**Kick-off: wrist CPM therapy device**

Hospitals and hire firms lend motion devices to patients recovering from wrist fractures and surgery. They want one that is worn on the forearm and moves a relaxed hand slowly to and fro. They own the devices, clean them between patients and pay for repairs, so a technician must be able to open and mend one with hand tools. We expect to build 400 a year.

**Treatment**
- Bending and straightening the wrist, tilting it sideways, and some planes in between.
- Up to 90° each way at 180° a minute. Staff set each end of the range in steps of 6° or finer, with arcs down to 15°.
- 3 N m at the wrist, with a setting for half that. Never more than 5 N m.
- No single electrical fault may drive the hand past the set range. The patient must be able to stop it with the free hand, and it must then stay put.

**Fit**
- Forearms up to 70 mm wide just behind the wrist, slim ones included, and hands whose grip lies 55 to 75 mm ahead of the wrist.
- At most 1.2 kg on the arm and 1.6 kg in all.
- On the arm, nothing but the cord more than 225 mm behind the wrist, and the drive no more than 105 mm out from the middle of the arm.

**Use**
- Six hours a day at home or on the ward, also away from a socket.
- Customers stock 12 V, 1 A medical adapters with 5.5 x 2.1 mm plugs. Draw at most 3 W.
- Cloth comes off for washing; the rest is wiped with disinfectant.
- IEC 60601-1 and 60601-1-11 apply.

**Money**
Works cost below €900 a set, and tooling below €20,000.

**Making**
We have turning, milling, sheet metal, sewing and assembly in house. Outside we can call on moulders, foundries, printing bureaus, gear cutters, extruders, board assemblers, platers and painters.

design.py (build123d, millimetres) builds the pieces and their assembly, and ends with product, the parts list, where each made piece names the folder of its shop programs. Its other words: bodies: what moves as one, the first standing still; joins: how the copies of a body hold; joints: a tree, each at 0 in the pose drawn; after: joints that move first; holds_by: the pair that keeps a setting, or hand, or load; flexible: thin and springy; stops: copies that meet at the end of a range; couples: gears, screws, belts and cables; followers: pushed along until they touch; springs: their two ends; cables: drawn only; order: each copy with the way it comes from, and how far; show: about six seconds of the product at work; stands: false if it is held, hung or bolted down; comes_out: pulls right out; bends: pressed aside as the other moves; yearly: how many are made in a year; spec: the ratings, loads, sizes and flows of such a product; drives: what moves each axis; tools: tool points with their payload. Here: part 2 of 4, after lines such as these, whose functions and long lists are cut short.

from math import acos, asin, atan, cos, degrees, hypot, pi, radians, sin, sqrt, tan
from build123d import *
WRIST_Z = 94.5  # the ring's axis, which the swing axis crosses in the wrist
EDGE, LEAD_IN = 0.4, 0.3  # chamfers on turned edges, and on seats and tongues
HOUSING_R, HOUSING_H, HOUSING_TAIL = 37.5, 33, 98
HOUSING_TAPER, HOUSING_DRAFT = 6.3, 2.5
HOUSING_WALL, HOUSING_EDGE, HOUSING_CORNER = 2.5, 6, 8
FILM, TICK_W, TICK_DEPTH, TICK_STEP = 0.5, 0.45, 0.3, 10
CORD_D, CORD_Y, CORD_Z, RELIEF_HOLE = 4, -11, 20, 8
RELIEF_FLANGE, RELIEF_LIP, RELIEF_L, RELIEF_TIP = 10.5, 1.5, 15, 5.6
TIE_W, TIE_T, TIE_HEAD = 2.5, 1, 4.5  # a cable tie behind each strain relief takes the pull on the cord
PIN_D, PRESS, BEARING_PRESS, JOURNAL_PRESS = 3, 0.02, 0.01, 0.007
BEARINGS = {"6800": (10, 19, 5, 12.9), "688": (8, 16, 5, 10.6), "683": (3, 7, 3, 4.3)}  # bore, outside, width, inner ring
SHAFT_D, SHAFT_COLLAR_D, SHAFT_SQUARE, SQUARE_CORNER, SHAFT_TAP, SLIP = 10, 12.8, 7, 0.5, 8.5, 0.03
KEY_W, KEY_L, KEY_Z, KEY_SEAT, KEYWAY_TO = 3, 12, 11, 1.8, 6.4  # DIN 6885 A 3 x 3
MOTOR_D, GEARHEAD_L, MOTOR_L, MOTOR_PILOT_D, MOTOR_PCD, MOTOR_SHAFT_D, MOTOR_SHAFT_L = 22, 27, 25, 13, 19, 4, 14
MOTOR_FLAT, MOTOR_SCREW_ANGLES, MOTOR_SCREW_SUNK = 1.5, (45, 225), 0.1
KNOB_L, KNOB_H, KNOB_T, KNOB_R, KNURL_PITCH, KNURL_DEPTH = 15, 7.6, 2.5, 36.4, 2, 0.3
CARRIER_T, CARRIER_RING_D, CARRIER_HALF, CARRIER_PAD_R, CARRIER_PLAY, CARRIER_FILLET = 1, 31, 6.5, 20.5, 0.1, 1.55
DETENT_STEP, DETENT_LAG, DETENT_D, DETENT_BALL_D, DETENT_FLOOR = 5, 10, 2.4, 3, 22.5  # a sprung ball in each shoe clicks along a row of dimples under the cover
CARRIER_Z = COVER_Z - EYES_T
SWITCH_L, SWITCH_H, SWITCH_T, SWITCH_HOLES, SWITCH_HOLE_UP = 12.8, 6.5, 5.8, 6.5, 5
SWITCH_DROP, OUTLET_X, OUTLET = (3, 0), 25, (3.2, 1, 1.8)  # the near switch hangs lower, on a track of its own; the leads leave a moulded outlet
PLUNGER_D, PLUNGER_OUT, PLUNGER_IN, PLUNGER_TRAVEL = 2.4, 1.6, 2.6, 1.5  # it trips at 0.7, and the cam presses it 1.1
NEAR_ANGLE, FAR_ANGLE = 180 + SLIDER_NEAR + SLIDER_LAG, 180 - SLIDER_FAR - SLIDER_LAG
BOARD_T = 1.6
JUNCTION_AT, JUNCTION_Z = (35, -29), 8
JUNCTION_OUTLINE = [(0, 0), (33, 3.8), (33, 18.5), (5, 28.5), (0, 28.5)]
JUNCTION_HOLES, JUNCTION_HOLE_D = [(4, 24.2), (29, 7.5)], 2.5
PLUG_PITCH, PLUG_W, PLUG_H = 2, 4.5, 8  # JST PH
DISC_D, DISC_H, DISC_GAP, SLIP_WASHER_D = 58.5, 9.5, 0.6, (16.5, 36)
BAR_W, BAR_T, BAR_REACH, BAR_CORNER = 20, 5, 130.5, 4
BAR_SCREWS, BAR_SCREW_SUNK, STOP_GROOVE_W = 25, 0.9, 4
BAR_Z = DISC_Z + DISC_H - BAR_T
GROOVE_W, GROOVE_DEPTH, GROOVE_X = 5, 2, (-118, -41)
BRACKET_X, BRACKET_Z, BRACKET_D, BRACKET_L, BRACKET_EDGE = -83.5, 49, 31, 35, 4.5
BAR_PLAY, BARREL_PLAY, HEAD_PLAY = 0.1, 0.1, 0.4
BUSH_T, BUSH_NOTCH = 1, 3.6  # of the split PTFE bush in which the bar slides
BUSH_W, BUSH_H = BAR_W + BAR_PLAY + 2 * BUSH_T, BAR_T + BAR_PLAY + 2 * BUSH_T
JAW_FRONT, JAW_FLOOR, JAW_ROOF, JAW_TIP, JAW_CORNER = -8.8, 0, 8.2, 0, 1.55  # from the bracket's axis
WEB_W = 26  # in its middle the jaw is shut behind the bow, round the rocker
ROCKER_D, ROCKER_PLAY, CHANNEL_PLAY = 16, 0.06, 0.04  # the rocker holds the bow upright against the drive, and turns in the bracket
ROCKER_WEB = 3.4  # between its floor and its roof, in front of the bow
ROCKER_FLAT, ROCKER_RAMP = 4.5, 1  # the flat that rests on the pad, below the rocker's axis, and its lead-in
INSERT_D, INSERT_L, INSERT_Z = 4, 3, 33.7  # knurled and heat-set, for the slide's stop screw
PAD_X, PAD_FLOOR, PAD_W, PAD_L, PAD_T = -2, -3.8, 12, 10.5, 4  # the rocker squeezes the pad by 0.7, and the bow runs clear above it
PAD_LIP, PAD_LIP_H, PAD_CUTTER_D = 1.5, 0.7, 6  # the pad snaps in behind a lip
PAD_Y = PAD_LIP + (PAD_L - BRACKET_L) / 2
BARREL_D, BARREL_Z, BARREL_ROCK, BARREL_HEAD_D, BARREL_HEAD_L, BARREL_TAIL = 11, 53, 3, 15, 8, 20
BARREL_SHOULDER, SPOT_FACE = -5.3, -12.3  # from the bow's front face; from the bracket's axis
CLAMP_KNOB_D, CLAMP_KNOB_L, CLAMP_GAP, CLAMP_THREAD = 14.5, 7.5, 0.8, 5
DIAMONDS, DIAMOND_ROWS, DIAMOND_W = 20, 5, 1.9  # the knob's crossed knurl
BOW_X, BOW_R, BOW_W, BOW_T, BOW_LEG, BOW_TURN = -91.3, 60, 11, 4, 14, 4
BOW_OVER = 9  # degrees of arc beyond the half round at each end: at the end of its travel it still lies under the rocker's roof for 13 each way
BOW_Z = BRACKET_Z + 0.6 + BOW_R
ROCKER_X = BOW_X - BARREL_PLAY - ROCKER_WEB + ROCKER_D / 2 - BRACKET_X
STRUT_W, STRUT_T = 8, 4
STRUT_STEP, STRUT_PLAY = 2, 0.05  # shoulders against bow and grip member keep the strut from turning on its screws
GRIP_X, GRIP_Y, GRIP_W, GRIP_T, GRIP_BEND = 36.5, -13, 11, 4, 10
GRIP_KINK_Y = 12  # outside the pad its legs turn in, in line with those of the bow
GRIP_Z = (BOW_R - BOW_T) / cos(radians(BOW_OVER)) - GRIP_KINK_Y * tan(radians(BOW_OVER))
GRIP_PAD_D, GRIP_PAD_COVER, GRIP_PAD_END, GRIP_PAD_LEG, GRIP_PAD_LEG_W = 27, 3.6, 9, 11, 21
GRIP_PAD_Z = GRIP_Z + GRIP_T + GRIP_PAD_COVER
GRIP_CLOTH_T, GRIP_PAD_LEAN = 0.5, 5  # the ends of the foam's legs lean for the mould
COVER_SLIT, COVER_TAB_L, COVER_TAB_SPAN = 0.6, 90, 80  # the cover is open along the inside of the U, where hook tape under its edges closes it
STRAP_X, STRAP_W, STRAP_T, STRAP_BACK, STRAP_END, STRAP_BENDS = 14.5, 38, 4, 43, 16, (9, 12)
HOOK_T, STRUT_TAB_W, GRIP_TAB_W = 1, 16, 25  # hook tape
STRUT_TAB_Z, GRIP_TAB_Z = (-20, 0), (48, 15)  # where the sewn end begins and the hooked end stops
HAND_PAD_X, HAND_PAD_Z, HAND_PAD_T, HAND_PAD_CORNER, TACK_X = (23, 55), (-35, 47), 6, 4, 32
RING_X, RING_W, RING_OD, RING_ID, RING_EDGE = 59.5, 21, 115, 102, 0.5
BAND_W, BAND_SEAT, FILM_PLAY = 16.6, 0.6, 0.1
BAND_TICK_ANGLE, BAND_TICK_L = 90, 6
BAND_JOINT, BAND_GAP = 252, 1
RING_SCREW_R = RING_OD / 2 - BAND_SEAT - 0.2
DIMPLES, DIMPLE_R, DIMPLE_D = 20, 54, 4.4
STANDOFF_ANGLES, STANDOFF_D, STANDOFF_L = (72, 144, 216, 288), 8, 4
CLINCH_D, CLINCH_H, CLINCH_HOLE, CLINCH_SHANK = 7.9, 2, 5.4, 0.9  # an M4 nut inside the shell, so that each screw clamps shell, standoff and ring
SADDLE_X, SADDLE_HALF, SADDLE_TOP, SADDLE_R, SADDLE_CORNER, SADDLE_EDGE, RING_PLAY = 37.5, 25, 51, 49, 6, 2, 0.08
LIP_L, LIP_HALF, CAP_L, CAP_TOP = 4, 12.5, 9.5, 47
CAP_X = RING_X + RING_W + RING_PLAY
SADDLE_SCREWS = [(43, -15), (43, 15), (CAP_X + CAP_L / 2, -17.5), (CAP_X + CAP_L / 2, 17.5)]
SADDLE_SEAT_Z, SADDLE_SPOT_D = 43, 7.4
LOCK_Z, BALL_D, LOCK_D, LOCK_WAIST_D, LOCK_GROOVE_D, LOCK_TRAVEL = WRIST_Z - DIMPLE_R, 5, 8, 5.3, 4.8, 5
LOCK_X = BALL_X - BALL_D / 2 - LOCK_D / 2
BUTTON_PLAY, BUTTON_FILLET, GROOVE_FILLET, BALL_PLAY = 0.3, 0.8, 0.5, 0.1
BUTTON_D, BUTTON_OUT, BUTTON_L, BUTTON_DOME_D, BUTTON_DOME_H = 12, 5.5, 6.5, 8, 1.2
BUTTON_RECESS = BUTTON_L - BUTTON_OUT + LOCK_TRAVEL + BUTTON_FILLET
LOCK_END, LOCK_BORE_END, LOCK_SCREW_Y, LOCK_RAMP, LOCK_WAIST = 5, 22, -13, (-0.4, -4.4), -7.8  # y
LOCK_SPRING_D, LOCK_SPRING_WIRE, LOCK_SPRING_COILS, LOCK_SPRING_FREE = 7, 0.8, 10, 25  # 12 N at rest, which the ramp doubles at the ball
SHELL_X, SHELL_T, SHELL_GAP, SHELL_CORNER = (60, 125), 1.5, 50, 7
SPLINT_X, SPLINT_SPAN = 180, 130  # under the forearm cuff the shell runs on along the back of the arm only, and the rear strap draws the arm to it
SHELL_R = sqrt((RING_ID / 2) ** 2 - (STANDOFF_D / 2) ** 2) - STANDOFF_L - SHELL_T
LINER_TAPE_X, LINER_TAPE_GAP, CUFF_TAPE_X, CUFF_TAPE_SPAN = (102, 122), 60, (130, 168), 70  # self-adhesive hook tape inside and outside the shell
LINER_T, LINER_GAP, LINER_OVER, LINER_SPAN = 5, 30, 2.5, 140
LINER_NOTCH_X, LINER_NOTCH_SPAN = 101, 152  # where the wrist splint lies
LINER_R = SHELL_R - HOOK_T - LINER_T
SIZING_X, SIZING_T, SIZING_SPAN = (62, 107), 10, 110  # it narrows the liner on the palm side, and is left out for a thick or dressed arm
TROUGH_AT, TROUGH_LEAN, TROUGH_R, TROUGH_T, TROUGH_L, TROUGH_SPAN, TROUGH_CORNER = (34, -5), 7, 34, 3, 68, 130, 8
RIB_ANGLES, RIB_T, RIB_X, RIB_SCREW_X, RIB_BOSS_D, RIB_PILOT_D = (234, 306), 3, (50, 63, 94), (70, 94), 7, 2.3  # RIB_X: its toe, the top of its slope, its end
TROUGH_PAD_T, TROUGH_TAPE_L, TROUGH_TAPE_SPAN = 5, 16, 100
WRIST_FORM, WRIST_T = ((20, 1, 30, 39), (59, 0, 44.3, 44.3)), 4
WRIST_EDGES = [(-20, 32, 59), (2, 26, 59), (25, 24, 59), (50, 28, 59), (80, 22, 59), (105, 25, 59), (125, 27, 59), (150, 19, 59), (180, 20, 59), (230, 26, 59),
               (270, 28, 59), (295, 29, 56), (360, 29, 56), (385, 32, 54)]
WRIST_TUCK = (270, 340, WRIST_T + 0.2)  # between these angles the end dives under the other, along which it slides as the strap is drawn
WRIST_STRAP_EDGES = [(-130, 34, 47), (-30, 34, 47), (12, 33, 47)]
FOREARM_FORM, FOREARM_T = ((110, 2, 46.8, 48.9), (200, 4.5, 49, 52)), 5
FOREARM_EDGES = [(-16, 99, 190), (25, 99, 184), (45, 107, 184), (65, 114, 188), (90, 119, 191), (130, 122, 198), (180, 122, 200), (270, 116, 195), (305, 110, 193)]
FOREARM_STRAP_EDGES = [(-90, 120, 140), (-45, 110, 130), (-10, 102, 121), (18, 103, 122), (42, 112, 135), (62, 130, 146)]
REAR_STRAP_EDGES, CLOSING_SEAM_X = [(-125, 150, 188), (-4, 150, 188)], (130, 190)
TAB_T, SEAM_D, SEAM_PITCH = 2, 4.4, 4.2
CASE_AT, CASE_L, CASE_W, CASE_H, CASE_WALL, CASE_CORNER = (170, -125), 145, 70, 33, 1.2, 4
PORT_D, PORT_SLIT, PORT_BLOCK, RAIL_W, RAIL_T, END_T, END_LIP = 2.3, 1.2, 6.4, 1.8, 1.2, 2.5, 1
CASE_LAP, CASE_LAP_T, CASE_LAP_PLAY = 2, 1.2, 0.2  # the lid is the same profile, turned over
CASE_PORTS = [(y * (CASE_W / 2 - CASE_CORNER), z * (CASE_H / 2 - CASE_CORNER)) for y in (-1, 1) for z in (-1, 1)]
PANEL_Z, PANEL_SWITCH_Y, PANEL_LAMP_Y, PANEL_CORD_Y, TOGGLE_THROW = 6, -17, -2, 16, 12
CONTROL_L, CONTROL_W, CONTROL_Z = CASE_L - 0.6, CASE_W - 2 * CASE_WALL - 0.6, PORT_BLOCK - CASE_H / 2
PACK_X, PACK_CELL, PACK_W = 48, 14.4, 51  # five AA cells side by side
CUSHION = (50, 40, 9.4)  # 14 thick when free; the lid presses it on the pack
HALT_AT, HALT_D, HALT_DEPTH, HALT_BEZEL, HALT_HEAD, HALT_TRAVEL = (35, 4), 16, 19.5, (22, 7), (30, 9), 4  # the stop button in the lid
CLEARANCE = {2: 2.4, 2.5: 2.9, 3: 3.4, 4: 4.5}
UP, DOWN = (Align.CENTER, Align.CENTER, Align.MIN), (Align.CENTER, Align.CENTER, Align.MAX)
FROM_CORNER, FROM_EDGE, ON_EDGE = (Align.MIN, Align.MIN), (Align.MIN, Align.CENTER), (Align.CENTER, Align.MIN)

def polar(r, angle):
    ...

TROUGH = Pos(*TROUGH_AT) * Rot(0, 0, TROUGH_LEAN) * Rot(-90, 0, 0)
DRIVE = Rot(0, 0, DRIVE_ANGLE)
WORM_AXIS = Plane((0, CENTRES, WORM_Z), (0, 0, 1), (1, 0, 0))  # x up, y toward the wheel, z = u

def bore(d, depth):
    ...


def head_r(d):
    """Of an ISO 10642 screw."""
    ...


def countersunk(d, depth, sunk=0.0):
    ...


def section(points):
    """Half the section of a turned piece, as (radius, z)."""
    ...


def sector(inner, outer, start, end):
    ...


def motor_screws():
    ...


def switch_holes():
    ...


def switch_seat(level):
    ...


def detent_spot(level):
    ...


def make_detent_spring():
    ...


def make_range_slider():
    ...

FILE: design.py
def make_drive_bar():
    with BuildPart() as bar:
        with BuildSketch() as outline:
            with Locations((-BAR_REACH, 0)):
                Rectangle(BAR_REACH, BAR_W, align=FROM_EDGE)
            fillet(outline.vertices().group_by(Axis.X)[0], BAR_CORNER)
            Circle(DISC_D / 2)
            Rectangle(2 * BAR_REACH, BAR_W, mode=Mode.INTERSECT)
        extrude(amount=BAR_T)
        with BuildSketch():
            with Locations((sum(GROOVE_X) / 2, 0)):
                SlotOverall(GROOVE_X[1] - GROOVE_X[0], GROOVE_W)
        extrude(amount=GROOVE_DEPTH, mode=Mode.SUBTRACT)
        with Locations((0, 0, BAR_T)):
            countersunk(4, BAR_T)
            with GridLocations(BAR_SCREWS, 0, 2, 1):
                bore(4, BAR_T)
    return bar.part


def bracket_mouth():
    """What is open behind the bow at both ends of the bracket."""
    with BuildSketch() as mouth:
        with Locations((JAW_TIP, JAW_FLOOR)):
            Rectangle(BRACKET_D, BRACKET_D, align=FROM_CORNER)
    return mouth.sketch


def bracket_jaw():
    """The way of the bow and the seat of the pad in the bracket's palm-side end, seen along its axis."""
    with BuildSketch() as jaw:
        with Locations((JAW_FRONT, (JAW_FLOOR + JAW_ROOF) / 2)):
            RectangleRounded(BRACKET_D, JAW_ROOF - JAW_FLOOR, JAW_CORNER, align=FROM_EDGE)
        add(bracket_mouth())
        add(pad_seat())
    return jaw.sketch


def pad_seat(lip=PAD_LIP_H, corner=JAW_CORNER):
    with BuildSketch() as seat:
        with Locations((PAD_X, PAD_FLOOR + lip)):
            RectangleRounded(PAD_W, 2 * PAD_T - lip, corner, align=ON_EDGE)
    return seat.sketch


def make_hand_bracket():
    bar_z, barrel_z = BAR_Z + BAR_T / 2 - BRACKET_Z, BARREL_Z - BRACKET_Z
    with BuildPart() as bracket:
        Cylinder(BRACKET_D / 2, BRACKET_L, rotation=(90, 0, 0))
        fillet(bracket.edges().filter_by(GeomType.CIRCLE), BRACKET_EDGE)
        with Locations(Plane((ROCKER_X, BRACKET_L / 2, barrel_z), z_dir=(0, 1, 0))):
            bore(ROCKER_D + ROCKER_PLAY, (BRACKET_L + WEB_W) / 2)
        extrude(Plane.XZ.offset(WEB_W / 2) * bracket_jaw(), BRACKET_L, dir=(0, -1, 0), mode=Mode.SUBTRACT)
        extrude(Plane.XZ.offset(-WEB_W / 2) * bracket_mouth(), BRACKET_L, dir=(0, 1, 0), mode=Mode.SUBTRACT)
        extrude(Plane.XZ.offset(BRACKET_L / 2) * pad_seat(), PAD_LIP + PAD_L, dir=(0, 1, 0), mode=Mode.SUBTRACT)
        extrude(Plane.XZ.offset(BRACKET_L / 2 - PAD_LIP) * pad_seat(0, PAD_CUTTER_D / 2), PAD_L, dir=(0, 1, 0), mode=Mode.SUBTRACT)
        with BuildSketch(Plane.YZ):
            with Locations((0, bar_z)):
                Rectangle(BUSH_W, BUSH_H)
            with Locations((0, barrel_z)):
                SlotCenterToCenter(BARREL_ROCK, BARREL_D + BARREL_PLAY, rotation=90)
        extrude(amount=BRACKET_D, both=True, mode=Mode.SUBTRACT)
        with BuildSketch(Plane.YZ.offset(SPOT_FACE)):
            with Locations((0, barrel_z)):
                SlotCenterToCenter(BARREL_ROCK, BARREL_HEAD_D + HEAD_PLAY, rotation=90)
        extrude(amount=-BRACKET_D, mode=Mode.SUBTRACT)
        with Locations(Pos(Z=-BRACKET_D / 2) * Rot(180, 0, 0)):
            bore(INSERT_D, BRACKET_D / 2 + bar_z)
    return bracket.part


def make_slide_bush():
    """One half, round an edge of the bar. It ends flush with the bracket, and the stop screw in its notch keeps it in."""
    bar_z = BAR_Z + BAR_T / 2 - BRACKET_Z
    with BuildPart() as bush:
        with BuildSketch(Plane.YZ):
            with Locations((0, bar_z)):
                Rectangle(BUSH_W / 2, BUSH_H, align=FROM_EDGE)
                Rectangle(BAR_W + BAR_PLAY, BAR_T + BAR_PLAY, mode=Mode.SUBTRACT)
        extrude(amount=BRACKET_D, both=True)
        Cylinder(BRACKET_D / 2, BRACKET_L, rotation=(90, 0, 0), mode=Mode.INTERSECT)
        with Locations((0, 0, bar_z)):
            Box(BUSH_NOTCH, BUSH_NOTCH, BUSH_H, align=DOWN, mode=Mode.SUBTRACT)
    return bush.part


def rocker_channel():
    """The bow's way, seen along the forearm: a flat floor, which the straight legs pass, under a roof of the bow's own curve."""
    with BuildSketch() as channel:
        with Locations((0, BOW_Z - BOW_R - BARREL_Z)):
            Rectangle(BRACKET_L + 10, ROCKER_D, align=ON_EDGE)
        with Locations((0, BOW_Z - BARREL_Z)):
            Circle(BOW_R - BOW_T - CHANNEL_PLAY, mode=Mode.SUBTRACT)
    return channel.sketch


def rocker_outline():
    r, start, end = ROCKER_D / 2, ROCKER_PLAY - WEB_W / 2, BRACKET_L / 2
    return [(r - LEAD_IN, start), (r, start + LEAD_IN), (r, end - LEAD_IN), (r - LEAD_IN, end)]


def make_rocker():
    outline = rocker_outline()
    with BuildPart() as rocker:
        revolve(section([(0, outline[0][1]), *outline, (0, outline[-1][1])]).rotate(Axis.X, -90), Axis.Y)
        extrude(Plane.YZ.offset(ROCKER_WEB - ROCKER_D / 2) * rocker_channel(), ROCKER_D, dir=(1, 0, 0), mode=Mode.SUBTRACT)
        Cylinder((BARREL_D + SLIP) / 2, ROCKER_D, rotation=(0, 90, 0), mode=Mode.SUBTRACT)
        with Locations((0, PAD_Y, -ROCKER_FLAT)):
            Box(ROCKER_D, PAD_L, ROCKER_D, align=DOWN, mode=Mode.SUBTRACT)
        with Locations((0, outline[0][1], -ROCKER_FLAT)):
            Box(ROCKER_D, sqrt(2) * ROCKER_RAMP, sqrt(2) * ROCKER_RAMP, rotation=(45, 0, 0), mode=Mode.SUBTRACT)
    return rocker.part


def make_rocking_pad():
    with BuildPart() as pad:
        with BuildSketch():
            RectangleRounded(PAD_W, PAD_L, 0.5)
        extrude(amount=PAD_T)
    return pad.part


def barrel_window():
    """Middle and size of the barrel's window for the bow, across and along the barrel. Its floor is flush with the rocker's."""
    return (BOW_Z - BOW_R + BOW_T / 2 + 0.25 - BARREL_Z, BOW_W / 2 - 0.2), (BOW_T + 0.5, BOW_W + 0.4)


def make_clamp_barrel():
    front, r, head = BARREL_SHOULDER - BARREL_HEAD_L, BARREL_D / 2, BARREL_HEAD_D / 2
    middle, size = barrel_window()
    with BuildPart() as barrel:
        revolve(section([(0, front), (head - 0.5, front), (head, front + 0.5), (head, BARREL_SHOULDER), (r, BARREL_SHOULDER), (r, BARREL_TAIL - 0.5), (r - 0.5, BARREL_TAIL), (0, BARREL_TAIL)]), Axis.Z)
        with BuildSketch(Plane.XZ):
            with Locations(middle):
                Rectangle(*size)
        extrude(amount=BARREL_D, both=True, mode=Mode.SUBTRACT)
        with Locations((0, 0, 2)):
            bore(CLAMP_THREAD, 2 - front)
    return barrel.part


def clamp_screw_outline():
    under, r, knob = BARREL_SHOULDER - BARREL_HEAD_L - CLAMP_GAP, CLAMP_THREAD / 2, CLAMP_KNOB_D / 2
    return [(r - 0.7, 0), (r, -0.7), (r, under + 2), (r - 0.6, under + 2), (r - 0.6, under), (knob - EDGE, under), (knob, under - EDGE),
            (knob, under - CLAMP_KNOB_L + EDGE), (knob - EDGE, under - CLAMP_KNOB_L)]


def make_clamp_screw():
    outline = clamp_screw_outline()
    with BuildPart() as diamond:
        with BuildSketch():
            RegularPolygon(DIAMOND_W / 2, 4)
        loft([*diamond.pending_faces, Vertex(0, 0, KNURL_DEPTH)])
    with BuildPart() as screw:
        revolve(section([(0, 0), *outline, (0, outline[-1][1])]), Axis.Z)
        for row in range(DIAMOND_ROWS):
            z = outline[-1][1] + CLAMP_KNOB_L / 2 + (row - (DIAMOND_ROWS - 1) / 2) * pi * CLAMP_KNOB_D / DIAMONDS / 2
            with Locations(*[Rot(0, 0, 360 * (k + row / 2) / DIAMONDS) * Pos(CLAMP_KNOB_D / 2, 0, z) * Rot(0, -90, 0) for k in range(DIAMONDS)]):
                add(diamond.part, mode=Mode.SUBTRACT)
    return screw.part


def on_leg(along, inward):
    """(y, z) of a point so far along the bow's upper leg, and so far in from its outer face."""
    return tuple((Rot(0, 0, -BOW_OVER) * Pos(along, BOW_R - inward)).position)[:2]


def leg_holes(x):
    return [Rot(a - side * BOW_OVER, 0, 0) * Pos(x, side * (BOW_LEG - STRUT_W / 2), BOW_R) for a, side in ((180, -1), (0, 1))]


def make_bow():
    with BuildPart() as bow:
        with BuildSketch(Plane.YZ):
            add(sector(BOW_R - BOW_T, BOW_R, 90 - BOW_OVER, 270 + BOW_OVER))
            for side in (1, -1):
                with Locations(Location(polar(BOW_R - BOW_T / 2, side * (90 - BOW_OVER)), -side * BOW_OVER)):
                    Rectangle(BOW_LEG, BOW_T, align=FROM_EDGE)
        extrude(amount=BOW_W, dir=(1, 0, 0))
        with Locations(*leg_holes(BOW_W / 2)):
            countersunk(3, BOW_T)
    return bow.part


def strut_holes():
    return [(BOW_W / 2, 0), (GRIP_X, 0)]


def strut_shoulders():
    return BOW_W + STRUT_PLAY, GRIP_X - GRIP_W / 2 - STRUT_PLAY


def make_strut():
    start, end = strut_shoulders()
    with BuildPart() as strut:
        with BuildSketch():
            Rectangle(GRIP_X + BOW_W / 2, STRUT_W, align=FROM_EDGE)
            with Locations(*strut_holes()):
                Circle(1.5, mode=Mode.SUBTRACT)
        extrude(amount=STRUT_T / 2, both=True)
        with BuildSketch(Plane.XY.offset(STRUT_T / 2)):
            with Locations((start, 0)):
                Rectangle(end - start, STRUT_W, align=FROM_EDGE)
        extrude(amount=STRUT_STEP)
    return strut.part


def grip_way():
    """The corners of the grip member's middle line, from the end of its lower leg."""
    z = GRIP_Z + GRIP_T / 2
    upper = [(GRIP_Y, z), (GRIP_KINK_Y + GRIP_T / 2 * tan(radians(BOW_OVER / 2)), z), on_leg(BOW_LEG, BOW_T - GRIP_T / 2)]
    return [*[(y, -z) for y, z in upper[::-1]], *upper]


def grip_outline():
    with BuildSketch() as outline:
        with BuildLine():
            FilletPolyline(*grip_way(), radius=GRIP_BEND + GRIP_T / 2)
        trace(line_width=GRIP_T)
    return outline.sketch


def make_grip_member():
    with BuildPart() as grip:
        extrude(Plane.YZ * grip_outline(), GRIP_W / 2, both=True)
        with Locations(*leg_holes(0)):
            countersunk(3, GRIP_T)
    return grip.part


def grip_half(inset, reach=GRIP_PAD_LEG):
    """Half of the padded grip, inset from its outside, with its legs as far as reach."""
    leg_t = STRUT_T + GRIP_T + GRIP_PAD_COVER - 0.1
    with BuildPart() as legs:
        with BuildSketch(Plane.XZ.offset(-reach)):
            with GridLocations(0, 2 * GRIP_PAD_Z - leg_t - 0.2, 1, 2):
                RectangleRounded(GRIP_PAD_LEG_W - 2 * inset, leg_t - 2 * inset, 4 - inset)
        extrude(amount=reach - GRIP_Y - inset)
        fillet(legs.edges().group_by(Axis.Y)[0], 3.5 - inset)
    with BuildPart() as grip:
        with Locations((0, GRIP_Y, 0)):
            Cylinder(GRIP_PAD_D / 2 - inset, 2 * (GRIP_PAD_Z - inset))
        fillet(grip.edges().filter_by(GeomType.CIRCLE), GRIP_PAD_END - inset)
        add(legs.part)
        split(bisect_by=Plane.YZ)
    return grip.part


def grip_pad_tip():
    return Plane((0, GRIP_PAD_LEG, 0), z_dir=(*polar(1, -90 - GRIP_PAD_LEAN), 0))


def make_grip_pad():
    """One half of the foam; the two meet on the grip member's middle plane."""
    with BuildPart() as pad:
        add(grip_half(GRIP_CLOTH_T))
        extrude(Plane.YZ * grip_outline(), GRIP_W / 2, both=True, mode=Mode.SUBTRACT)
        split(bisect_by=grip_pad_tip())
    return pad.part


def make_grip_cover():
    """One of the two panels of the loop-cloth wrap. They are sewn along the outside of the U only, so it peels open and comes off the closed frame for washing."""
    with BuildPart() as cover:
        add(grip_half(0))
        add(grip_half(GRIP_CLOTH_T), mode=Mode.SUBTRACT)
        with Locations((0, GRIP_Y, 0)):
            Box(COVER_SLIT, 2 * GRIP_PAD_D, 2 * GRIP_Z, align=(Align.CENTER, Align.MIN, Align.CENTER), mode=Mode.SUBTRACT)
    return cover.part


def make_cover_tab():
    """Sewn under the open edge of one panel; the other is pressed on its hooks, and it sinks into the foam."""
    return sleeve(GRIP_PAD_D / 2 - GRIP_CLOTH_T - HOOK_T, HOOK_T, COVER_TAB_L, 360 - COVER_TAB_SPAN)


def tape(way, t, width):
    """Flat tape, as wide along x; way: the corners of its middle line as (y, z, radius)."""
    with BuildPart() as strip:
        with BuildSketch(Plane.YZ):
            with BuildLine():
                FilletPolyline(*[corner[:2] for corner in way], radius=[corner[2] for corner in way[1:-1]])
            trace(line_width=t)
        extrude(amount=width, dir=(1, 0, 0))
    return strip.part


def strap_corners(lift):
    """The strap's two corners behind the hand, on a line that is lifted from its inner face."""
    low, top = STRAP_T - on_leg(BOW_LEG - STRUT_W, BOW_T - STRUT_STEP)[1], GRIP_PAD_Z + HOOK_T
    return (STRAP_BACK + lift, low - lift, STRAP_BENDS[0] + lift), (STRAP_BACK + lift, top + lift, STRAP_BENDS[1] + lift)


def strap_way():
    low, top = strap_corners(STRAP_T / 2)
    return [(on_leg(BOW_LEG, 0)[0] + 1, low[1], 0), low, top, (STRAP_END, top[1], 0)]


def strut_tab_way():
    """Sewn inside the strap, round the lower strut, and hooked on the strap's outside."""
    (inside, _, r), outer = strap_corners(-HOOK_T / 2)[0], strap_corners(STRAP_T + HOOK_T / 2)[0]
    over, turn = HOOK_T / 2 - on_leg(BOW_LEG, BOW_T + STRUT_T)[1], on_leg(BOW_LEG - STRUT_W, BOW_T + STRUT_T)[0] - HOOK_T / 2
    return [(inside, STRUT_TAB_Z[0], 0), (inside, over, r - STRUT_STEP), (turn, over, 1.5 * HOOK_T), (turn, outer[1], 1.5 * HOOK_T), outer, (outer[0], STRUT_TAB_Z[1], 0)]


def grip_tab_way():
    """Sewn inside the strap, over the top of the grip member, and hooked on the grip's cover: it sets the strap's length."""
    corner, palm = strap_corners(-HOOK_T / 2)[1], GRIP_Y - GRIP_PAD_D / 2 - HOOK_T / 2
    return [(corner[0], GRIP_TAB_Z[0], 0), corner, (palm, corner[1], GRIP_PAD_END + HOOK_T / 2), (palm, GRIP_TAB_Z[1], 0)]


def make_hand_strap():
    return tape(strap_way(), STRAP_T, STRAP_W)


def make_strut_tab():
    return tape(strut_tab_way(), HOOK_T, STRUT_TAB_W)


def make_grip_tab():
    return tape(grip_tab_way(), HOOK_T, GRIP_TAB_W)


def make_hand_pad():
    with BuildPart() as pad:
        with BuildSketch():
            with Locations((HAND_PAD_X[0], HAND_PAD_Z[0])):
                RectangleRounded(HAND_PAD_X[1] - HAND_PAD_X[0], HAND_PAD_Z[1] - HAND_PAD_Z[0], HAND_PAD_CORNER, align=FROM_CORNER)
        extrude(amount=HAND_PAD_T)
    return pad.part


def round_arm(angle, r, x):
    """A place on the outside of something round the forearm, z outward; the angle runs from the actuator toward the palm."""
    return Rot(180 - angle, 0, 0) * Pos(x, 0, r)


def ring_outline():
    r, e, rim = RING_OD / 2, RING_EDGE, (RING_W - BAND_W) / 2
    return [(r - e, 0), (r, e), (r, rim), (r - BAND_SEAT, rim), (r - BAND_SEAT, RING_W - rim), (r, RING_W - rim), (r, RING_W - e), (r - e, RING_W)]


def make_index_ring():
    r, e = RING_ID / 2, RING_EDGE
    with BuildPart() as ring:
        revolve(section([*ring_outline(), (r + e, RING_W), (r, RING_W - e), (r, e), (r + e, 0)]).rotate(Axis.Y, 90), Axis.X)
        with Locations(Plane.YZ):
            with PolarLocations(DIMPLE_R, DIMPLES, 90):
                Cone(DIMPLE_D / 2, 0, DIMPLE_D / 2, align=UP, mode=Mode.SUBTRACT)
        with Locations(*[round_arm(a, RING_SCREW_R + 0.3, RING_W / 2) for a in STANDOFF_ANGLES]):
            countersunk(4, 8, 0.3)
    return ring.part


def sleeve(r, t, length, gap, middle=0):
    """An open tube along x, its gap of so many degrees at the angle middle."""
    with BuildPart() as tube:
        extrude(Plane.YZ * sector(r, r + t, gap / 2 - 90 - middle, 270 - gap / 2 - middle), length, dir=(1, 0, 0))
    return tube.part


def make_symbol_band():
    with BuildPart() as band:
        add(sleeve(RING_OD / 2 - BAND_SEAT, FILM, BAND_W - 2 * FILM_PLAY, BAND_GAP, BAND_JOINT))
        with Locations(round_arm(BAND_TICK_ANGLE, RING_OD / 2 - BAND_SEAT + FILM, BAND_W / 2 - FILM_PLAY)):
            Box(BAND_TICK_L, TICK_W, 2 * TICK_DEPTH, mode=Mode.SUBTRACT)
    return band.part


def make_forearm_shell():
    with BuildPart() as shell:
        add(sleeve(SHELL_R, SHELL_T, SPLINT_X - SHELL_X[0], SHELL_GAP))
        with Locations((SHELL_X[1] - SHELL_X[0], 0, 0)):
            add(sleeve(SHELL_R - 1, SHELL_T + 2, SPLINT_X, SPLINT_SPAN + SHELL_GAP / 2, 270 + SHELL_GAP / 4), mode=Mode.SUBTRACT)
        fillet(shell.edges().filter_by(lambda e: abs(e.length - SHELL_T) < 1e-3), SHELL_CORNER)
        with Locations(*[round_arm(a, SHELL_R + 2 * SHELL_T, RING_X + RING_W / 2 - SHELL_X[0]) for a in STANDOFF_ANGLES]):
            bore(CLINCH_HOLE, 3 * SHELL_T)
        with Locations(*[Pos(-SHELL_X[0]) * place * Pos(Z=SHELL_T) for place in rib_screws()]):
            bore(CLEARANCE[3], 3 * SHELL_T)
    return shell.part


def rib_screws():
    return [round_arm(a, SHELL_R + SHELL_T, x) for a in RIB_ANGLES for x in RIB_SCREW_X]


def make_wrist_splint():
    (toe, top, end), root = RIB_X, TROUGH_R - 2
    with BuildPart() as splint:
        with Locations(TROUGH):
            add(sleeve(TROUGH_R, TROUGH_T, TROUGH_L, 360 - TROUGH_SPAN))
        fillet(splint.edges().filter_by(lambda e: abs(e.length - TROUGH_T) < 1e-3), TROUGH_CORNER)
        for angle in RIB_ANGLES:
            with BuildSketch(Plane(round_arm(angle, 0, 0) * Rot(90, 0, 0))):
                Polygon((toe, root), (end, root), (end, SHELL_R + SHELL_T), (top, SHELL_R + SHELL_T), align=None)
            extrude(amount=RIB_T / 2, both=True)
        with Locations(*rib_screws()):
            Cylinder(RIB_BOSS_D / 2, SHELL_R + SHELL_T - root, align=DOWN)
        Cylinder(SHELL_R, 4 * end, rotation=(0, 90, 0), mode=Mode.INTERSECT)
        with Locations(TROUGH):
            Cylinder(TROUGH_R, 4 * end, rotation=(0, 90, 0), mode=Mode.SUBTRACT)
        with Locations(*rib_screws()):
            bore(RIB_PILOT_D, SHELL_R)
    return splint.part


def make_splint_pad():
    return sleeve(TROUGH_R - TROUGH_PAD_T, TROUGH_PAD_T, TROUGH_L + 2 * LINER_OVER, 360 - TROUGH_SPAN)


def make_splint_tape():
    return sleeve(TROUGH_R + TROUGH_T, HOOK_T, TROUGH_TAPE_L, 360 - TROUGH_TAPE_SPAN)


def make_liner_tape():
    return sleeve(SHELL_R - HOOK_T, HOOK_T, LINER_TAPE_X[1] - LINER_TAPE_X[0], LINER_TAPE_GAP)


def make_cuff_tape():
    return sleeve(SHELL_R + SHELL_T, HOOK_T, CUFF_TAPE_X[1] - CUFF_TAPE_X[0], 360 - CUFF_TAPE_SPAN)


def make_liner():
    with BuildPart() as liner:
        add(sleeve(LINER_R, LINER_T, SHELL_X[1] - SHELL_X[0] + 2 * LINER_OVER, LINER_GAP))
        add(sleeve(LINER_R, LINER_T, SPLINT_X - SHELL_X[0] + 2 * LINER_OVER, 360 - LINER_SPAN, 90))
        add(sleeve(LINER_R - 1, LINER_T + 2, LINER_NOTCH_X - SHELL_X[0] + LINER_OVER, 360 - LINER_NOTCH_SPAN, 90), mode=Mode.SUBTRACT)
    return liner.part


def make_sizing_pad():
    return sleeve(LINER_R - SIZING_T, SIZING_T, SIZING_X[1] - SIZING_X[0], 360 - SIZING_SPAN)


def tuck(angle, start, end, depth):
    """How far a cuff's end has moved in from its form, and how fast for each radian."""
    s = min(max((angle - start) / (end - start), 0), 1)
    return depth * s * s * (3 - 2 * s), depth * 6 * s * (1 - s) / radians(end - start)


def on_form(form, angle, x, lift=0.0):
    """The point of a cuff's form at x whose normal has that angle round the arm, lifted along the normal."""
    ny, nz = -sin(radians(angle)), -cos(radians(angle))
    a, b = (Vector(at, w * w * ny / hypot(w * ny, h * nz), up + h * h * nz / hypot(w * ny, h * nz)) for at, up, w, h in form)
    normal, (depth, rate) = Vector(0, nz, -ny).cross(b - a).normalized(), tuck(angle, *WRIST_TUCK) if form == WRIST_FORM else (0, 0)
    return a - Vector(0, ny, nz) * depth - Vector(0, nz, -ny) * rate + (b - a) * ((x - a.X) / (b.X - a.X)) + normal * (lift if normal.dot(Vector(0, ny, nz)) > 0 else -lift)


def edge_rows(rows, step=7.5):
    count = round((rows[-1][0] - rows[0][0]) / step)
    for k in range(count + 1):
        angle = rows[0][0] + (rows[-1][0] - rows[0][0]) * k / count
        a, b = next((a, b) for a, b in zip(rows, rows[1:]) if angle <= b[0] + 1e-6)
        yield tuple(p + (q - p) * (angle - a[0]) / (b[0] - a[0]) for p, q in zip(a, b))


def wrap(form, rows, t, lift=0.0):
    """Flat cloth laid round a form."""
    with BuildPart() as cloth:
        loft([Face(Wire.make_polygon([on_form(form, a, x, lift + h) for x, h in ((front, 0), (rear, 0), (rear, t), (front, t))])) for a, front, rear in edge_rows(rows)])
    return cloth.part


def make_wrist_cuff():
    return wrap(WRIST_FORM, WRIST_EDGES, WRIST_T)


def make_wrist_strap():
    return wrap(WRIST_FORM, WRIST_STRAP_EDGES, TAB_T, WRIST_T)


def make_forearm_cuff():
    return wrap(FOREARM_FORM, FOREARM_EDGES, FOREARM_T)


def make_forearm_strap():
    return wrap(FOREARM_FORM, FOREARM_STRAP_EDGES, TAB_T, FOREARM_T)


def make_rear_strap():
    return wrap(FOREARM_FORM, REAR_STRAP_EDGES, TAB_T, FOREARM_T)


def overlock(points, d=SEAM_D, pitch=SEAM_PITCH, across=(1, 0, 0)):
    """The beaded seam that binds a cut edge."""
    way = Edge.make_spline(points)
    count = round(way.length / pitch)
    rings = [(k + part, size) for k in range(count) for part, size in ((0, 0.72), (0.5, 1))] + [(count, 0.72)]
    circles, across = [], Vector(across)
    for at, size in rings:
        heading = way % (at / count)
        across = (across - heading * across.dot(heading)).normalized()
        circles.append(Wire.make_circle(size * d / 2, Plane(way @ (at / count), across, heading)))
    with BuildPart() as seam:
        add([Solid.make_loft(circles[k:k + 3]) for k in range(0, 2 * count, 2)])
    return seam.part


def make_wrist_seam():
    return overlock([on_form(WRIST_FORM, a, front - 1, WRIST_T / 2) for a, front, _ in edge_rows(WRIST_EDGES)], pitch=3.2)


def make_forearm_seam():
    return overlock([on_form(FOREARM_FORM, a, front - 1.2, FOREARM_T / 2 + 0.6) for a, front, _ in edge_rows(FOREARM_EDGES)])


def make_strap_seam():
    rows, lift = list(edge_rows(FOREARM_STRAP_EDGES)), FOREARM_T + TAB_T - 0.5
    tip, front, rear = rows[-1]
    way = [(a, front - 0.6) for a, front, _ in rows[:-1]] + [(tip, front), (tip + 1, (front + rear) / 2), (tip, rear)] + [(a, rear + 0.6) for a, _, rear in rows[-2::-1]]
    return overlock([on_form(FOREARM_FORM, a, x, lift) for a, x in way], 2.6, 3)

def make_closing_seam():
    return overlock([on_form(FOREARM_FORM, 0, x, FOREARM_T + 1.5) for x in CLOSING_SEAM_X])


def make_hand_seam():
    """Along the pad's front edge, and round the corner along its upper one."""
    (front, rear), (low, top) = HAND_PAD_X, HAND_PAD_Z
    with BuildLine() as way:
        FilletPolyline((front, low + 2), (front, top), (rear - 2, top), radius=HAND_PAD_CORNER)
    return overlock([way.wire() @ (k / 60) + (0, 0, HAND_PAD_T - 1.4) for k in range(61)], 3.6, 3.5, (0, 0, 1))


def make_bar_tack():
    return overlock([Vector(x, HAND_PAD_Z[0] + 6, HAND_PAD_T - 1.1) for x in (TACK_X, HAND_PAD_X[1] - 3)], 4, 1.6, (0, 1, 0))


def make_grip_seam():
    """Round the mouth of the cover's upper leg, from one side of its slit to the other."""
    half, top, low = (GRIP_PAD_LEG_W - GRIP_CLOTH_T) / 2, GRIP_PAD_Z - GRIP_CLOTH_T / 2, GRIP_PAD_Z - STRUT_T - GRIP_T - GRIP_PAD_COVER + GRIP_CLOTH_T / 2
    side = [(1.5, low), (half - 3.5, low), (half - 1, low + 1), (half, (top + low) / 2), (half - 1, top - 1), (half - 3.5, top)]
    return overlock([Vector(x, GRIP_PAD_LEG + 0.55, z) for x, z in [*side, (0, top), *[(-x, z) for x, z in side[::-1]]]], 1.6, 2.5, (0, 1, 0))


def saddle_section(top, radius, half=SADDLE_HALF, above=None):
    """Seen along the forearm: from the cover, or from a radius above the ring's bore, up to a radius about the ring's axis."""
    with BuildSketch(Plane.YZ) as sketch:
        Rectangle(2 * half, top - HOUSING_H, align=ON_EDGE)
        with Locations((0, WRIST_Z - HOUSING_H)):
            Circle(radius, mode=Mode.SUBTRACT)
            if above:
                Circle(above, mode=Mode.INTERSECT)
    return sketch.sketch


def make_saddle():
    face, z = RING_X - RING_PLAY, LOCK_Z - HOUSING_H
    with BuildPart() as block:
        with BuildSketch():
            with Locations((SADDLE_X, 0)):
                RectangleRounded(2 * CAP_X, 2 * SADDLE_HALF, SADDLE_CORNER, align=FROM_EDGE)
        extrude(amount=SADDLE_TOP - HOUSING_H)
        fillet(block.edges().group_by(Axis.Z)[-1], SADDLE_EDGE)
    with BuildPart() as saddle:
        extrude(saddle_section(SADDLE_TOP, SADDLE_R).moved(Pos(SADDLE_X)), face - SADDLE_X, dir=(1, 0, 0))
        extrude(saddle_section(SADDLE_TOP, RING_OD / 2 + RING_PLAY).moved(Pos(face)), CAP_X - face, dir=(1, 0, 0))
        extrude(saddle_section(SADDLE_TOP, SADDLE_R, LIP_HALF, RING_ID / 2 - RING_PLAY).moved(Pos(face)), LIP_L, dir=(1, 0, 0))
        add(block.part, mode=Mode.INTERSECT)
        with Locations(*[(x, y, SADDLE_TOP - HOUSING_H) for x, y in SADDLE_SCREWS[:2]]):
            bore(SADDLE_SPOT_D, SADDLE_TOP - SADDLE_SEAT_Z)
            bore(CLEARANCE[4], SADDLE_TOP)
        with Locations(Plane((LOCK_X, -SADDLE_HALF, z), z_dir=(0, -1, 0))):
            bore(LOCK_D + 2 * SLIP, SADDLE_HALF + LOCK_BORE_END)
            bore(BUTTON_D + BUTTON_PLAY, BUTTON_RECESS)
        with Locations(Plane((face, 0, z), z_dir=(1, 0, 0))):
            bore(BALL_D + BALL_PLAY, face - LOCK_X)
        with Locations((LOCK_X, LOCK_SCREW_Y, z)):
            bore(3, z)
    return saddle.part


def make_saddle_cap():
    with BuildPart() as cap:
        extrude(saddle_section(CAP_TOP, SADDLE_R), CAP_L, dir=(1, 0, 0))
        extrude(saddle_section(CAP_TOP, SADDLE_R, LIP_HALF, RING_ID / 2 - RING_PLAY), LIP_L, dir=(-1, 0, 0))
        with Locations(*[(x - CAP_X, y, CAP_TOP - HOUSING_H) for x, y in SADDLE_SCREWS[2:]]):
            bore(SADDLE_SPOT_D, CAP_TOP - SADDLE_SEAT_Z)
            bore(CLEARANCE[4], CAP_TOP)
    return cap.part


def lock_outline():
    """From the spring's end to the button's rim. The land wedges the ball into a dimple; the waist frees it."""
    r, waist, head, face = LOCK_D / 2, LOCK_WAIST_D / 2, BUTTON_D / 2, -SADDLE_HALF - BUTTON_OUT
    near, far = LOCK_SCREW_Y - 1.5 - LOCK_TRAVEL, LOCK_SCREW_Y + 1.5
    return [(r - 0.5, LOCK_END), (r, LOCK_END - 0.5), (r, LOCK_RAMP[0]), (waist, LOCK_RAMP[1]), (waist, LOCK_WAIST), (r, LOCK_WAIST), (r, far), (LOCK_GROOVE_D / 2, far),
            (LOCK_GROOVE_D / 2, near), (r, near), (r, face + BUTTON_L), (head, face + BUTTON_L), (head, face + 0.8), (head - 0.8, face)]


def make_lock_button():
    face = -SADDLE_HALF - BUTTON_OUT
    with BuildPart() as button:
        with BuildSketch(Plane.XZ) as half:
            with BuildLine():
                Polyline((0, face - BUTTON_DOME_H), (0, LOCK_END), *lock_outline(), (BUTTON_DOME_D / 2, face))
                TangentArc((0, face - BUTTON_DOME_H), (BUTTON_DOME_D / 2, face), tangent=(1, 0))
            make_face()
            fillet(half.vertices().sort_by_distance((LOCK_D / 2, face + BUTTON_L))[0], BUTTON_FILLET)
            fillet([half.vertices().sort_by_distance(lock_outline()[k])[0] for k in (4, 7, 8)], GROOVE_FILLET)
        revolve(axis=Axis.Z)
    return button.part


def ring_part(inside, outside, height):
    with BuildPart() as ring:
        Cylinder(outside / 2, height, align=UP)
        Cylinder(inside / 2, height, align=UP, mode=Mode.SUBTRACT)
    return ring.part


def make_lock_spring():
    return ring_part(LOCK_SPRING_D - 2 * LOCK_SPRING_WIRE, LOCK_SPRING_D, LOCK_BORE_END - LOCK_END)


def make_junction_board():
    with BuildPart() as board:
        with BuildSketch():
            Polygon(*JUNCTION_OUTLINE, align=None)
            with Locations(*JUNCTION_HOLES):
                Circle(JUNCTION_HOLE_D / 2, mode=Mode.SUBTRACT)
        extrude(amount=BOARD_T)
    return board.part


def make_controller_board():
    with BuildPart() as board:
        with BuildSketch():
            Rectangle(CONTROL_L, CONTROL_W, align=FROM_EDGE)
        extrude(amount=BOARD_T)
    return board.part


def case_section():
    """Half of the case, with a lip on one side that lies inside the other half."""
    inner = CASE_W / 2 - CASE_WALL
    with BuildSketch() as room:
        Rectangle(2 * inner, CASE_H - 2 * CASE_WALL)
        with GridLocations(CASE_W, CASE_H, 2, 2):
            RectangleRounded(2 * PORT_BLOCK, 2 * PORT_BLOCK, 1, mode=Mode.SUBTRACT)
        with Locations(*[(y * inner, CONTROL_Z + BOARD_T + 0.3 + RAIL_T / 2) for y in (-1, 1)]):
            RectangleRounded(2 * RAIL_W, RAIL_T, 0.5, mode=Mode.SUBTRACT)
        for y, z in CASE_PORTS:
            with Locations((y, z)):
                Circle(PORT_D / 2)
            with Locations((0, z)):
                Rectangle(2 * abs(y), PORT_SLIT)
    with BuildSketch() as profile:
        RectangleRounded(CASE_W, CASE_H, CASE_CORNER)
        add(room.sketch, mode=Mode.SUBTRACT)
        Rectangle(2 * CASE_W, CASE_H, align=ON_EDGE, mode=Mode.SUBTRACT)
        face, back = inner - CASE_LAP_PLAY, inner - CASE_LAP_PLAY - CASE_LAP_T
        Polygon((inner, -2 * CASE_LAP), (inner, 0), (face, 0), (face, CASE_LAP - LEAD_IN), (face - LEAD_IN, CASE_LAP), (back, CASE_LAP), (back, -CASE_LAP), align=None)
    return profile.sketch


def make_controller_case():
    with BuildPart() as case:
        extrude(Plane.YZ * case_section(), CASE_L, dir=(1, 0, 0))
    return case.part


def halt_hole():
    """In the lid's own frame, where it lies like the case."""
    return Pos(HALT_AT[0], -HALT_AT[1], -CASE_H / 2) * Rot(180, 0, 0)


def make_controller_lid():
    with BuildPart() as lid:
        extrude(Plane.YZ * case_section(), CASE_L, dir=(1, 0, 0))
        with Locations(halt_hole()):
            bore(HALT_D + 0.2, CASE_WALL)
    return lid.part


def case_end(holes):
    with BuildPart() as end:
        with BuildSketch():
            RectangleRounded(CASE_W + 2 * END_LIP, CASE_H + 2 * END_LIP, CASE_CORNER + END_LIP)
            for y, z, d in [*[(y, z, 3.2) for y, z in CASE_PORTS], *holes]:
                with Locations((y, z)):
                    Circle(d / 2, mode=Mode.SUBTRACT)
        extrude(amount=END_T)
    return end.part


def make_switch_panel():
    return case_end([(PANEL_SWITCH_Y, PANEL_Z, 6.2), (PANEL_LAMP_Y, PANEL_Z, 3.1), (PANEL_CORD_Y, PANEL_Z, RELIEF_HOLE)])


def make_socket_panel():
    return case_end([(PANEL_CORD_Y, PANEL_Z, 8.2)])


# Bought parts
def screw(d, length, head, key):
    """A screw with a hexagon socket; head: its outline from the shank outward, as (radius, z)."""
    top = head[-1][1]
    with BuildPart() as part:
        revolve(section([(0, -length), (0.38 * d, -length), (d / 2, 0.12 * d - length), *head, (0, top)]), Axis.Z)
        with BuildSketch(Plane.XY.offset(top)):
            RegularPolygon(key / 2, 6, major_radius=False)
        extrude(amount=-0.4 * d, mode=Mode.SUBTRACT)
    return part.part


def cap_screw(d, length):
    r = {2.5: 2.25, 4: 3.5}[d]
    return screw(d, length, [(d / 2, 0), (r, 0), (r, 0.9 * d), (r - 0.1 * d, d)], 0.75 * d)


def countersunk_screw(d, length):
    return screw(d, length, [(d / 2, -0.62 * d), (head_r(d), 0)], 0.65 * d)


def set_screw(d, length):
    return screw(d, length, [(d / 2, 0)], d / 2)


def pan_screw(d, length, head_d, head_h):
    with BuildPart() as part:
        revolve(section([(0, -length), (0.38 * d, -length), (d / 2, 0.12 * d - length), (d / 2, 0), (head_d / 2, 0), (head_d / 2, 0.45 * head_h), (0.3 * head_d, head_h), (0, head_h)]), Axis.Z)
        with BuildSketch(Plane.XY.offset(head_h)):
            Rectangle(0.5 * head_d, 0.13 * head_d)
            Rectangle(0.13 * head_d, 0.5 * head_d)
        extrude(amount=-0.55 * head_h, mode=Mode.SUBTRACT)
    return part.part


def dowel(d, length):
    with BuildPart() as pin:
        Cylinder(d / 2, length, align=UP)
        chamfer(pin.edges().filter_by(GeomType.CIRCLE), d / 10)
    return pin.part


def nut(d, across, height):
    with BuildPart() as part:
        with BuildSketch():
            RegularPolygon(across / 2, 6, major_radius=False)
            Circle(d / 2, mode=Mode.SUBTRACT)
        extrude(amount=height)
    return part.part


def make_clinch_nut():
    with BuildPart() as part:
        Cylinder(CLINCH_D / 2, CLINCH_H, align=UP)
        Cylinder(CLINCH_HOLE / 2, CLINCH_SHANK, align=DOWN)
        Cylinder(2, 2 * CLINCH_H, mode=Mode.SUBTRACT)
    return part.part


def inner_ring(size):
    inside, _, width, shoulder = BEARINGS[size]
    return ring_part(inside, shoulder, width)


def outer_ring(size):
    _, outside, width, shoulder = BEARINGS[size]
    return ring_part(shoulder + 0.4, outside, width)


def clip(inside, outside, t, gap):
    with BuildPart() as part:
        Cylinder(outside / 2, t, align=UP)
        Cylinder(inside / 2, t, align=UP, mode=Mode.SUBTRACT)
        Box(outside, gap, t, align=(Align.MIN, Align.CENTER, Align.MIN), mode=Mode.SUBTRACT)
    return part.part


def make_insert():
    with BuildPart() as insert:
        Cylinder(INSERT_D / 2, INSERT_L, align=DOWN)
        bore(3, INSERT_L)
    return insert.part


def make_key():
    with BuildPart() as key:
        with BuildSketch():
            SlotOverall(KEY_L, KEY_W)
        extrude(amount=KEY_W)
    return key.part


def make_ball(d=BALL_D):
    with BuildPart() as ball:
        Sphere(d / 2)
    return ball.part


MOTOR_TAIL, MOTOR_LUG = GEARHEAD_L + MOTOR_L, (5, 0, 3)


def make_gearmotor():
    r = MOTOR_D / 2
    with BuildPart() as motor:
        revolve(section([(0, -1), (MOTOR_PILOT_D / 2, -1), (MOTOR_PILOT_D / 2, 0), (r, 0), (r, GEARHEAD_L), (r - 0.2, GEARHEAD_L), (r - 0.2, MOTOR_TAIL - 0.8),
                         (r - 1, MOTOR_TAIL), (3, MOTOR_TAIL), (3, MOTOR_TAIL + 1), (0, MOTOR_TAIL + 1)]), Axis.Z)
        with Locations((MOTOR_LUG[0], 0, MOTOR_TAIL), (-MOTOR_LUG[0], 0, MOTOR_TAIL)):
            Box(0.5, 2, MOTOR_LUG[2], align=UP)
        with Locations(*[(x, y, 5) for x, y in motor_screws()]):
            bore(2, 5)
        with Locations((0, 0, 8)):
            bore(MOTOR_SHAFT_D + 0.06, 9)
    return motor.part


def make_gearmotor_shaft():
    with BuildPart() as shaft:
        with Locations((0, 0, 7.9)):
            Cylinder(MOTOR_SHAFT_D / 2, MOTOR_SHAFT_L + 7.9, align=DOWN)
        with Locations((MOTOR_FLAT, 0, -4)):
            Box(2, MOTOR_SHAFT_D, MOTOR_SHAFT_L, align=(Align.MIN, Align.CENTER, Align.MAX), mode=Mode.SUBTRACT)
    return shaft.part


def make_limit_switch():
    with BuildPart() as switch:
        with Locations((CARRIER_PAD_R, 0, 0)):
            Box(SWITCH_H, SWITCH_L, SWITCH_T, align=(Align.MIN, Align.CENTER, Align.MAX))
        with Locations((OUTLET_X, (SWITCH_L + OUTLET[1]) / 2, -SWITCH_T / 2)):
            Box(*OUTLET)
        with Locations(*switch_holes()):
            bore(2.1, SWITCH_T)
        with Locations(Plane((CARRIER_PAD_R, 0, -SWITCH_T / 2), z_dir=(-1, 0, 0))):
            bore(PLUNGER_D + 0.08, PLUNGER_IN + PLUNGER_TRAVEL)
    return switch.part


def make_switch_plunger():
    with BuildPart() as plunger:
        with Locations((0, 0, PLUNGER_OUT)):
            Cylinder(PLUNGER_D / 2, PLUNGER_OUT + PLUNGER_IN, align=DOWN)
        fillet(plunger.edges().group_by(Axis.Z)[-1], PLUNGER_D / 2 - 0.1)
    return plunger.part


def make_strain_relief():
    r, flange, back = RELIEF_HOLE / 2, RELIEF_FLANGE / 2, -HOUSING_WALL
    with BuildPart() as relief:
        revolve(section([(CORD_D / 2, back - RELIEF_LIP), (r - 0.3, back - RELIEF_LIP), (r + 0.7, back), (r, back), (r, 0), (flange, 0), (flange, 2), (r, 2.5),
                         (RELIEF_TIP / 2, RELIEF_L), (CORD_D / 2, RELIEF_L)]), Axis.Z)
    return relief.part


def make_cord_tie():
    with BuildPart() as tie:
        Cylinder(CORD_D / 2 + TIE_T, TIE_W, align=DOWN)
        with Locations((0, CORD_D / 2, 0)):
            Box(TIE_HEAD, TIE_HEAD, TIE_W, align=(Align.CENTER, Align.MIN, Align.MAX))
        bore(CORD_D, TIE_W)
    return tie.part


def plug(poles):
    """A JST PH header with its keyed plug in it."""
    length = (poles - 1) * PLUG_PITCH + 3.9
    with BuildPart() as part:
        Box(length, PLUG_W, PLUG_H - 2, align=UP)
        Box(length - 1, PLUG_W - 1, PLUG_H, align=UP)
        with Locations((0, -PLUG_W / 2, 2)):
            Box(length - 3, 1, PLUG_H, align=UP, mode=Mode.SUBTRACT)
    return part.part


def plug_on(board, x, y, poles):
    return board * Pos(x, y, BOARD_T) * plug(poles)


def make_battery_pack():
    with BuildPart() as pack:
        with BuildSketch(Plane.XZ):
            with Locations((2.5 * PACK_CELL, PACK_CELL / 2)):
                SlotOverall(5 * PACK_CELL, PACK_CELL)
        extrude(amount=PACK_W / 2, both=True)
    return pack.part


def make_pack_cushion():
    with BuildPart() as cushion:
        Box(*CUSHION, align=UP)
    return cushion.part


MODE_LUGS = (4.7, 4.8)


def make_mode_switch():
    with BuildPart() as switch:
        with Locations((0, 0, -END_T)):
            Box(13, 11.5, 10, align=DOWN)
            Cylinder(3, END_T + 5, align=UP)
        with Locations((0, 0, -END_T - 10)):
            with GridLocations(*MODE_LUGS, 3, 2):
                Box(0.8, 2, 3.5, align=DOWN)
        with Locations((0, 0, 3)):
            Sphere(1.95, mode=Mode.SUBTRACT)
            Cone(1.5, 1.75, 2, align=UP, mode=Mode.SUBTRACT)
    return switch.part


def make_mode_lever():
    with BuildPart() as lever:
        Sphere(1.9)
        Cone(1.1, 1.5, 11, align=UP)
        fillet(lever.edges().group_by(Axis.Z)[-1], 1.2)
    return lever.part


HALT_LUG = (4, 0, 3)


def make_stop_switch():
    with BuildPart() as switch:
        Cylinder(HALT_BEZEL[0] / 2, HALT_BEZEL[1], align=UP)
        Cylinder(HALT_D / 2, HALT_DEPTH - HALT_LUG[2], align=DOWN)
        with Locations(*[(x * HALT_LUG[0], 0, -HALT_DEPTH) for x in (-1, 1)]):
            Box(0.5, 2.8, HALT_LUG[2], align=UP)
        with Locations((0, 0, HALT_BEZEL[1])):
            bore(HALT_D / 2 + 0.2, HALT_BEZEL[1] + HALT_TRAVEL)
    return switch.part


def make_stop_button():
    with BuildPart() as button:
        with Locations((0, 0, HALT_BEZEL[1] + HALT_TRAVEL)):
            Cylinder(HALT_HEAD[0] / 2, HALT_HEAD[1], align=UP)
            Cylinder(HALT_D / 4, HALT_BEZEL[1] + HALT_TRAVEL, align=DOWN)
        fillet(button.edges().group_by(Axis.Z)[-1], HALT_HEAD[1] / 2)
    return button.part


def make_supply_socket():
    with BuildPart() as socket:
        revolve(section([(0, -13), (3.25, -13), (3.25, -8), (4, -8), (4, 0), (5, 0), (5, 2), (2.85, 2), (2.85, -7), (1, -7), (1, 0), (0, 0)]), Axis.Z)
    return socket.part


def make_lamp():
    with BuildPart() as lamp:
        Cylinder(1.5, 5.2, align=UP)
        fillet(lamp.edges().group_by(Axis.Z)[-1], 1.45)
        Cylinder(1.9, 1, align=UP)
        with GridLocations(2.5, 0, 2, 1):
            Box(0.5, 0.5, 4, align=DOWN)
    return lamp.part


# Places of the sub-assemblies
DEVICE = Rot(0, 0, 90)
ARM, HAND = DEVICE * Pos(0, 0, WRIST_Z), DEVICE * Pos(BOW_X, 0, BOW_Z) * Rot(BOW_TURN, 0, 0)
ALONG_X, OVER = Location(Plane((0, 0, 0), (0, 0, 1), (1, 0, 0))), Rot(180, 0, 0)
GEARS, FORWARD = DEVICE * DRIVE, DEVICE * Rot(0, 0, 180)
WORM = GEARS * Location(WORM_AXIS)
SLIDERS = [DEVICE * Rot(0, 0, a) * Pos(Z=CARRIER_Z) for a in (NEAR_ANGLE, FAR_ANGLE)]
SWITCHES = [place * switch_seat(k) * Pos(Z=-SWITCH_DROP[k] - SWITCH_T / 2) for k, place in enumerate(SLIDERS)]  # their middle planes
DETENT_SEATS = [place * Pos(*detent_spot(k), DETENT_FLOOR - CARRIER_Z) for k, place in enumerate(SLIDERS)]
JUNCTION = DEVICE * Pos(*JUNCTION_AT, JUNCTION_Z)
TAIL = DEVICE * Pos(HOUSING_TAIL - (HOUSING_H - CORD_Z) * tan(radians(HOUSING_DRAFT)), CORD_Y, CORD_Z) * ALONG_X
CASE = DEVICE * Pos(*CASE_AT, CASE_H / 2 + END_LIP)
CONTROL = CASE * Pos((CASE_L - CONTROL_L) / 2, 0, CONTROL_Z)
HALT = CASE * Pos(*HALT_AT, CASE_H / 2)
PANELS = [CASE * Location(Plane.YZ.offset(x)) for x in (-END_T, CASE_L)]
SWITCH_FACE, SOCKET_FACE = PANELS[0] * Pos(0, PANEL_Z) * OVER, PANELS[1] * Pos(0, PANEL_Z, END_T)

if __name__ == "__main__":
    m3, pin, ph2, ph6, tapping = countersunk_screw(3, 8), dowel(PIN_D, 6), plug(2), plug(6), pan_screw(2.9, 9.5, 5.5, 2.4)
    grip_pad, strut, slider, switch, plunger = make_grip_pad(), make_strut(), make_range_slider(), make_limit_switch(), make_switch_plunger()
    relief, tie, grip_cover, grip_seam, detent_spring = make_strain_relief(), make_cord_tie(), make_grip_cover(), make_grip_seam(), make_detent_spring()
    hand_pad = HAND * Location(Plane.XZ.offset(-STRAP_BACK))
    clamp = DEVICE * Pos(BOW_X, 0, BARREL_Z) * ALONG_X
    assembly = Compound(children=[
        ARM * Pos(RING_X) * make_index_ring(),  # Index ring-1
        ARM * Pos(RING_X + (RING_W - BAND_W) / 2 + FILM_PLAY) * make_symbol_band(),  # Symbol band-1
        ARM * Pos(SHELL_X[0]) * make_forearm_shell(),  # Forearm shell-1
        *[ARM * round_arm(a, SHELL_R + SHELL_T, RING_X + RING_W / 2) * ring_part(4.3, STANDOFF_D, STANDOFF_L) for a in STANDOFF_ANGLES],  # Standoff
        *[ARM * round_arm(a, sqrt(SHELL_R ** 2 - CLINCH_D ** 2 / 4), RING_X + RING_W / 2) * OVER * make_clinch_nut() for a in STANDOFF_ANGLES],  # Shell nut
        *[ARM * round_arm(a, RING_SCREW_R, RING_X + RING_W / 2) * countersunk_screw(4, 14) for a in STANDOFF_ANGLES],  # Ring screw
        ARM * Pos(LINER_TAPE_X[0]) * make_liner_tape(),  # Liner tape-1
        ARM * Pos(CUFF_TAPE_X[0]) * Rot(-90, 0, 0) * make_cuff_tape(),  # Cuff tape-1
        ARM * Pos(SHELL_X[0] - LINER_OVER) * make_liner(),  # Liner-1
        ARM * Pos(SIZING_X[0]) * Rot(90, 0, 0) * make_sizing_pad(),  # Sizing pad-1
        ARM * make_wrist_splint(),  # Wrist splint-1
        *[ARM * place * tapping for place in rib_screws()],  # Splint screw
        ARM * TROUGH * Pos(-LINER_OVER) * make_splint_pad(),  # Splint pad-1
        ARM * TROUGH * make_splint_tape(),  # Splint tape-1
        ARM * make_wrist_cuff(),  # Wrist cuff-1
        ARM * make_wrist_strap(),  # Wrist strap-1
        ARM * make_wrist_seam(),  # Wrist seam-1
        ARM * make_forearm_cuff(),  # Forearm cuff-1
        ARM * make_forearm_strap(),  # Forearm strap-1
        ARM * make_rear_strap(),  # Rear strap-1
        ARM * make_forearm_seam(),  # Forearm seam-1
        ARM * make_strap_seam(),  # Strap seam-1
        ARM * make_closing_seam(),  # Closing seam-1
        DEVICE * Pos(0, 0, HOUSING_H) * make_saddle(),  # Saddle-1
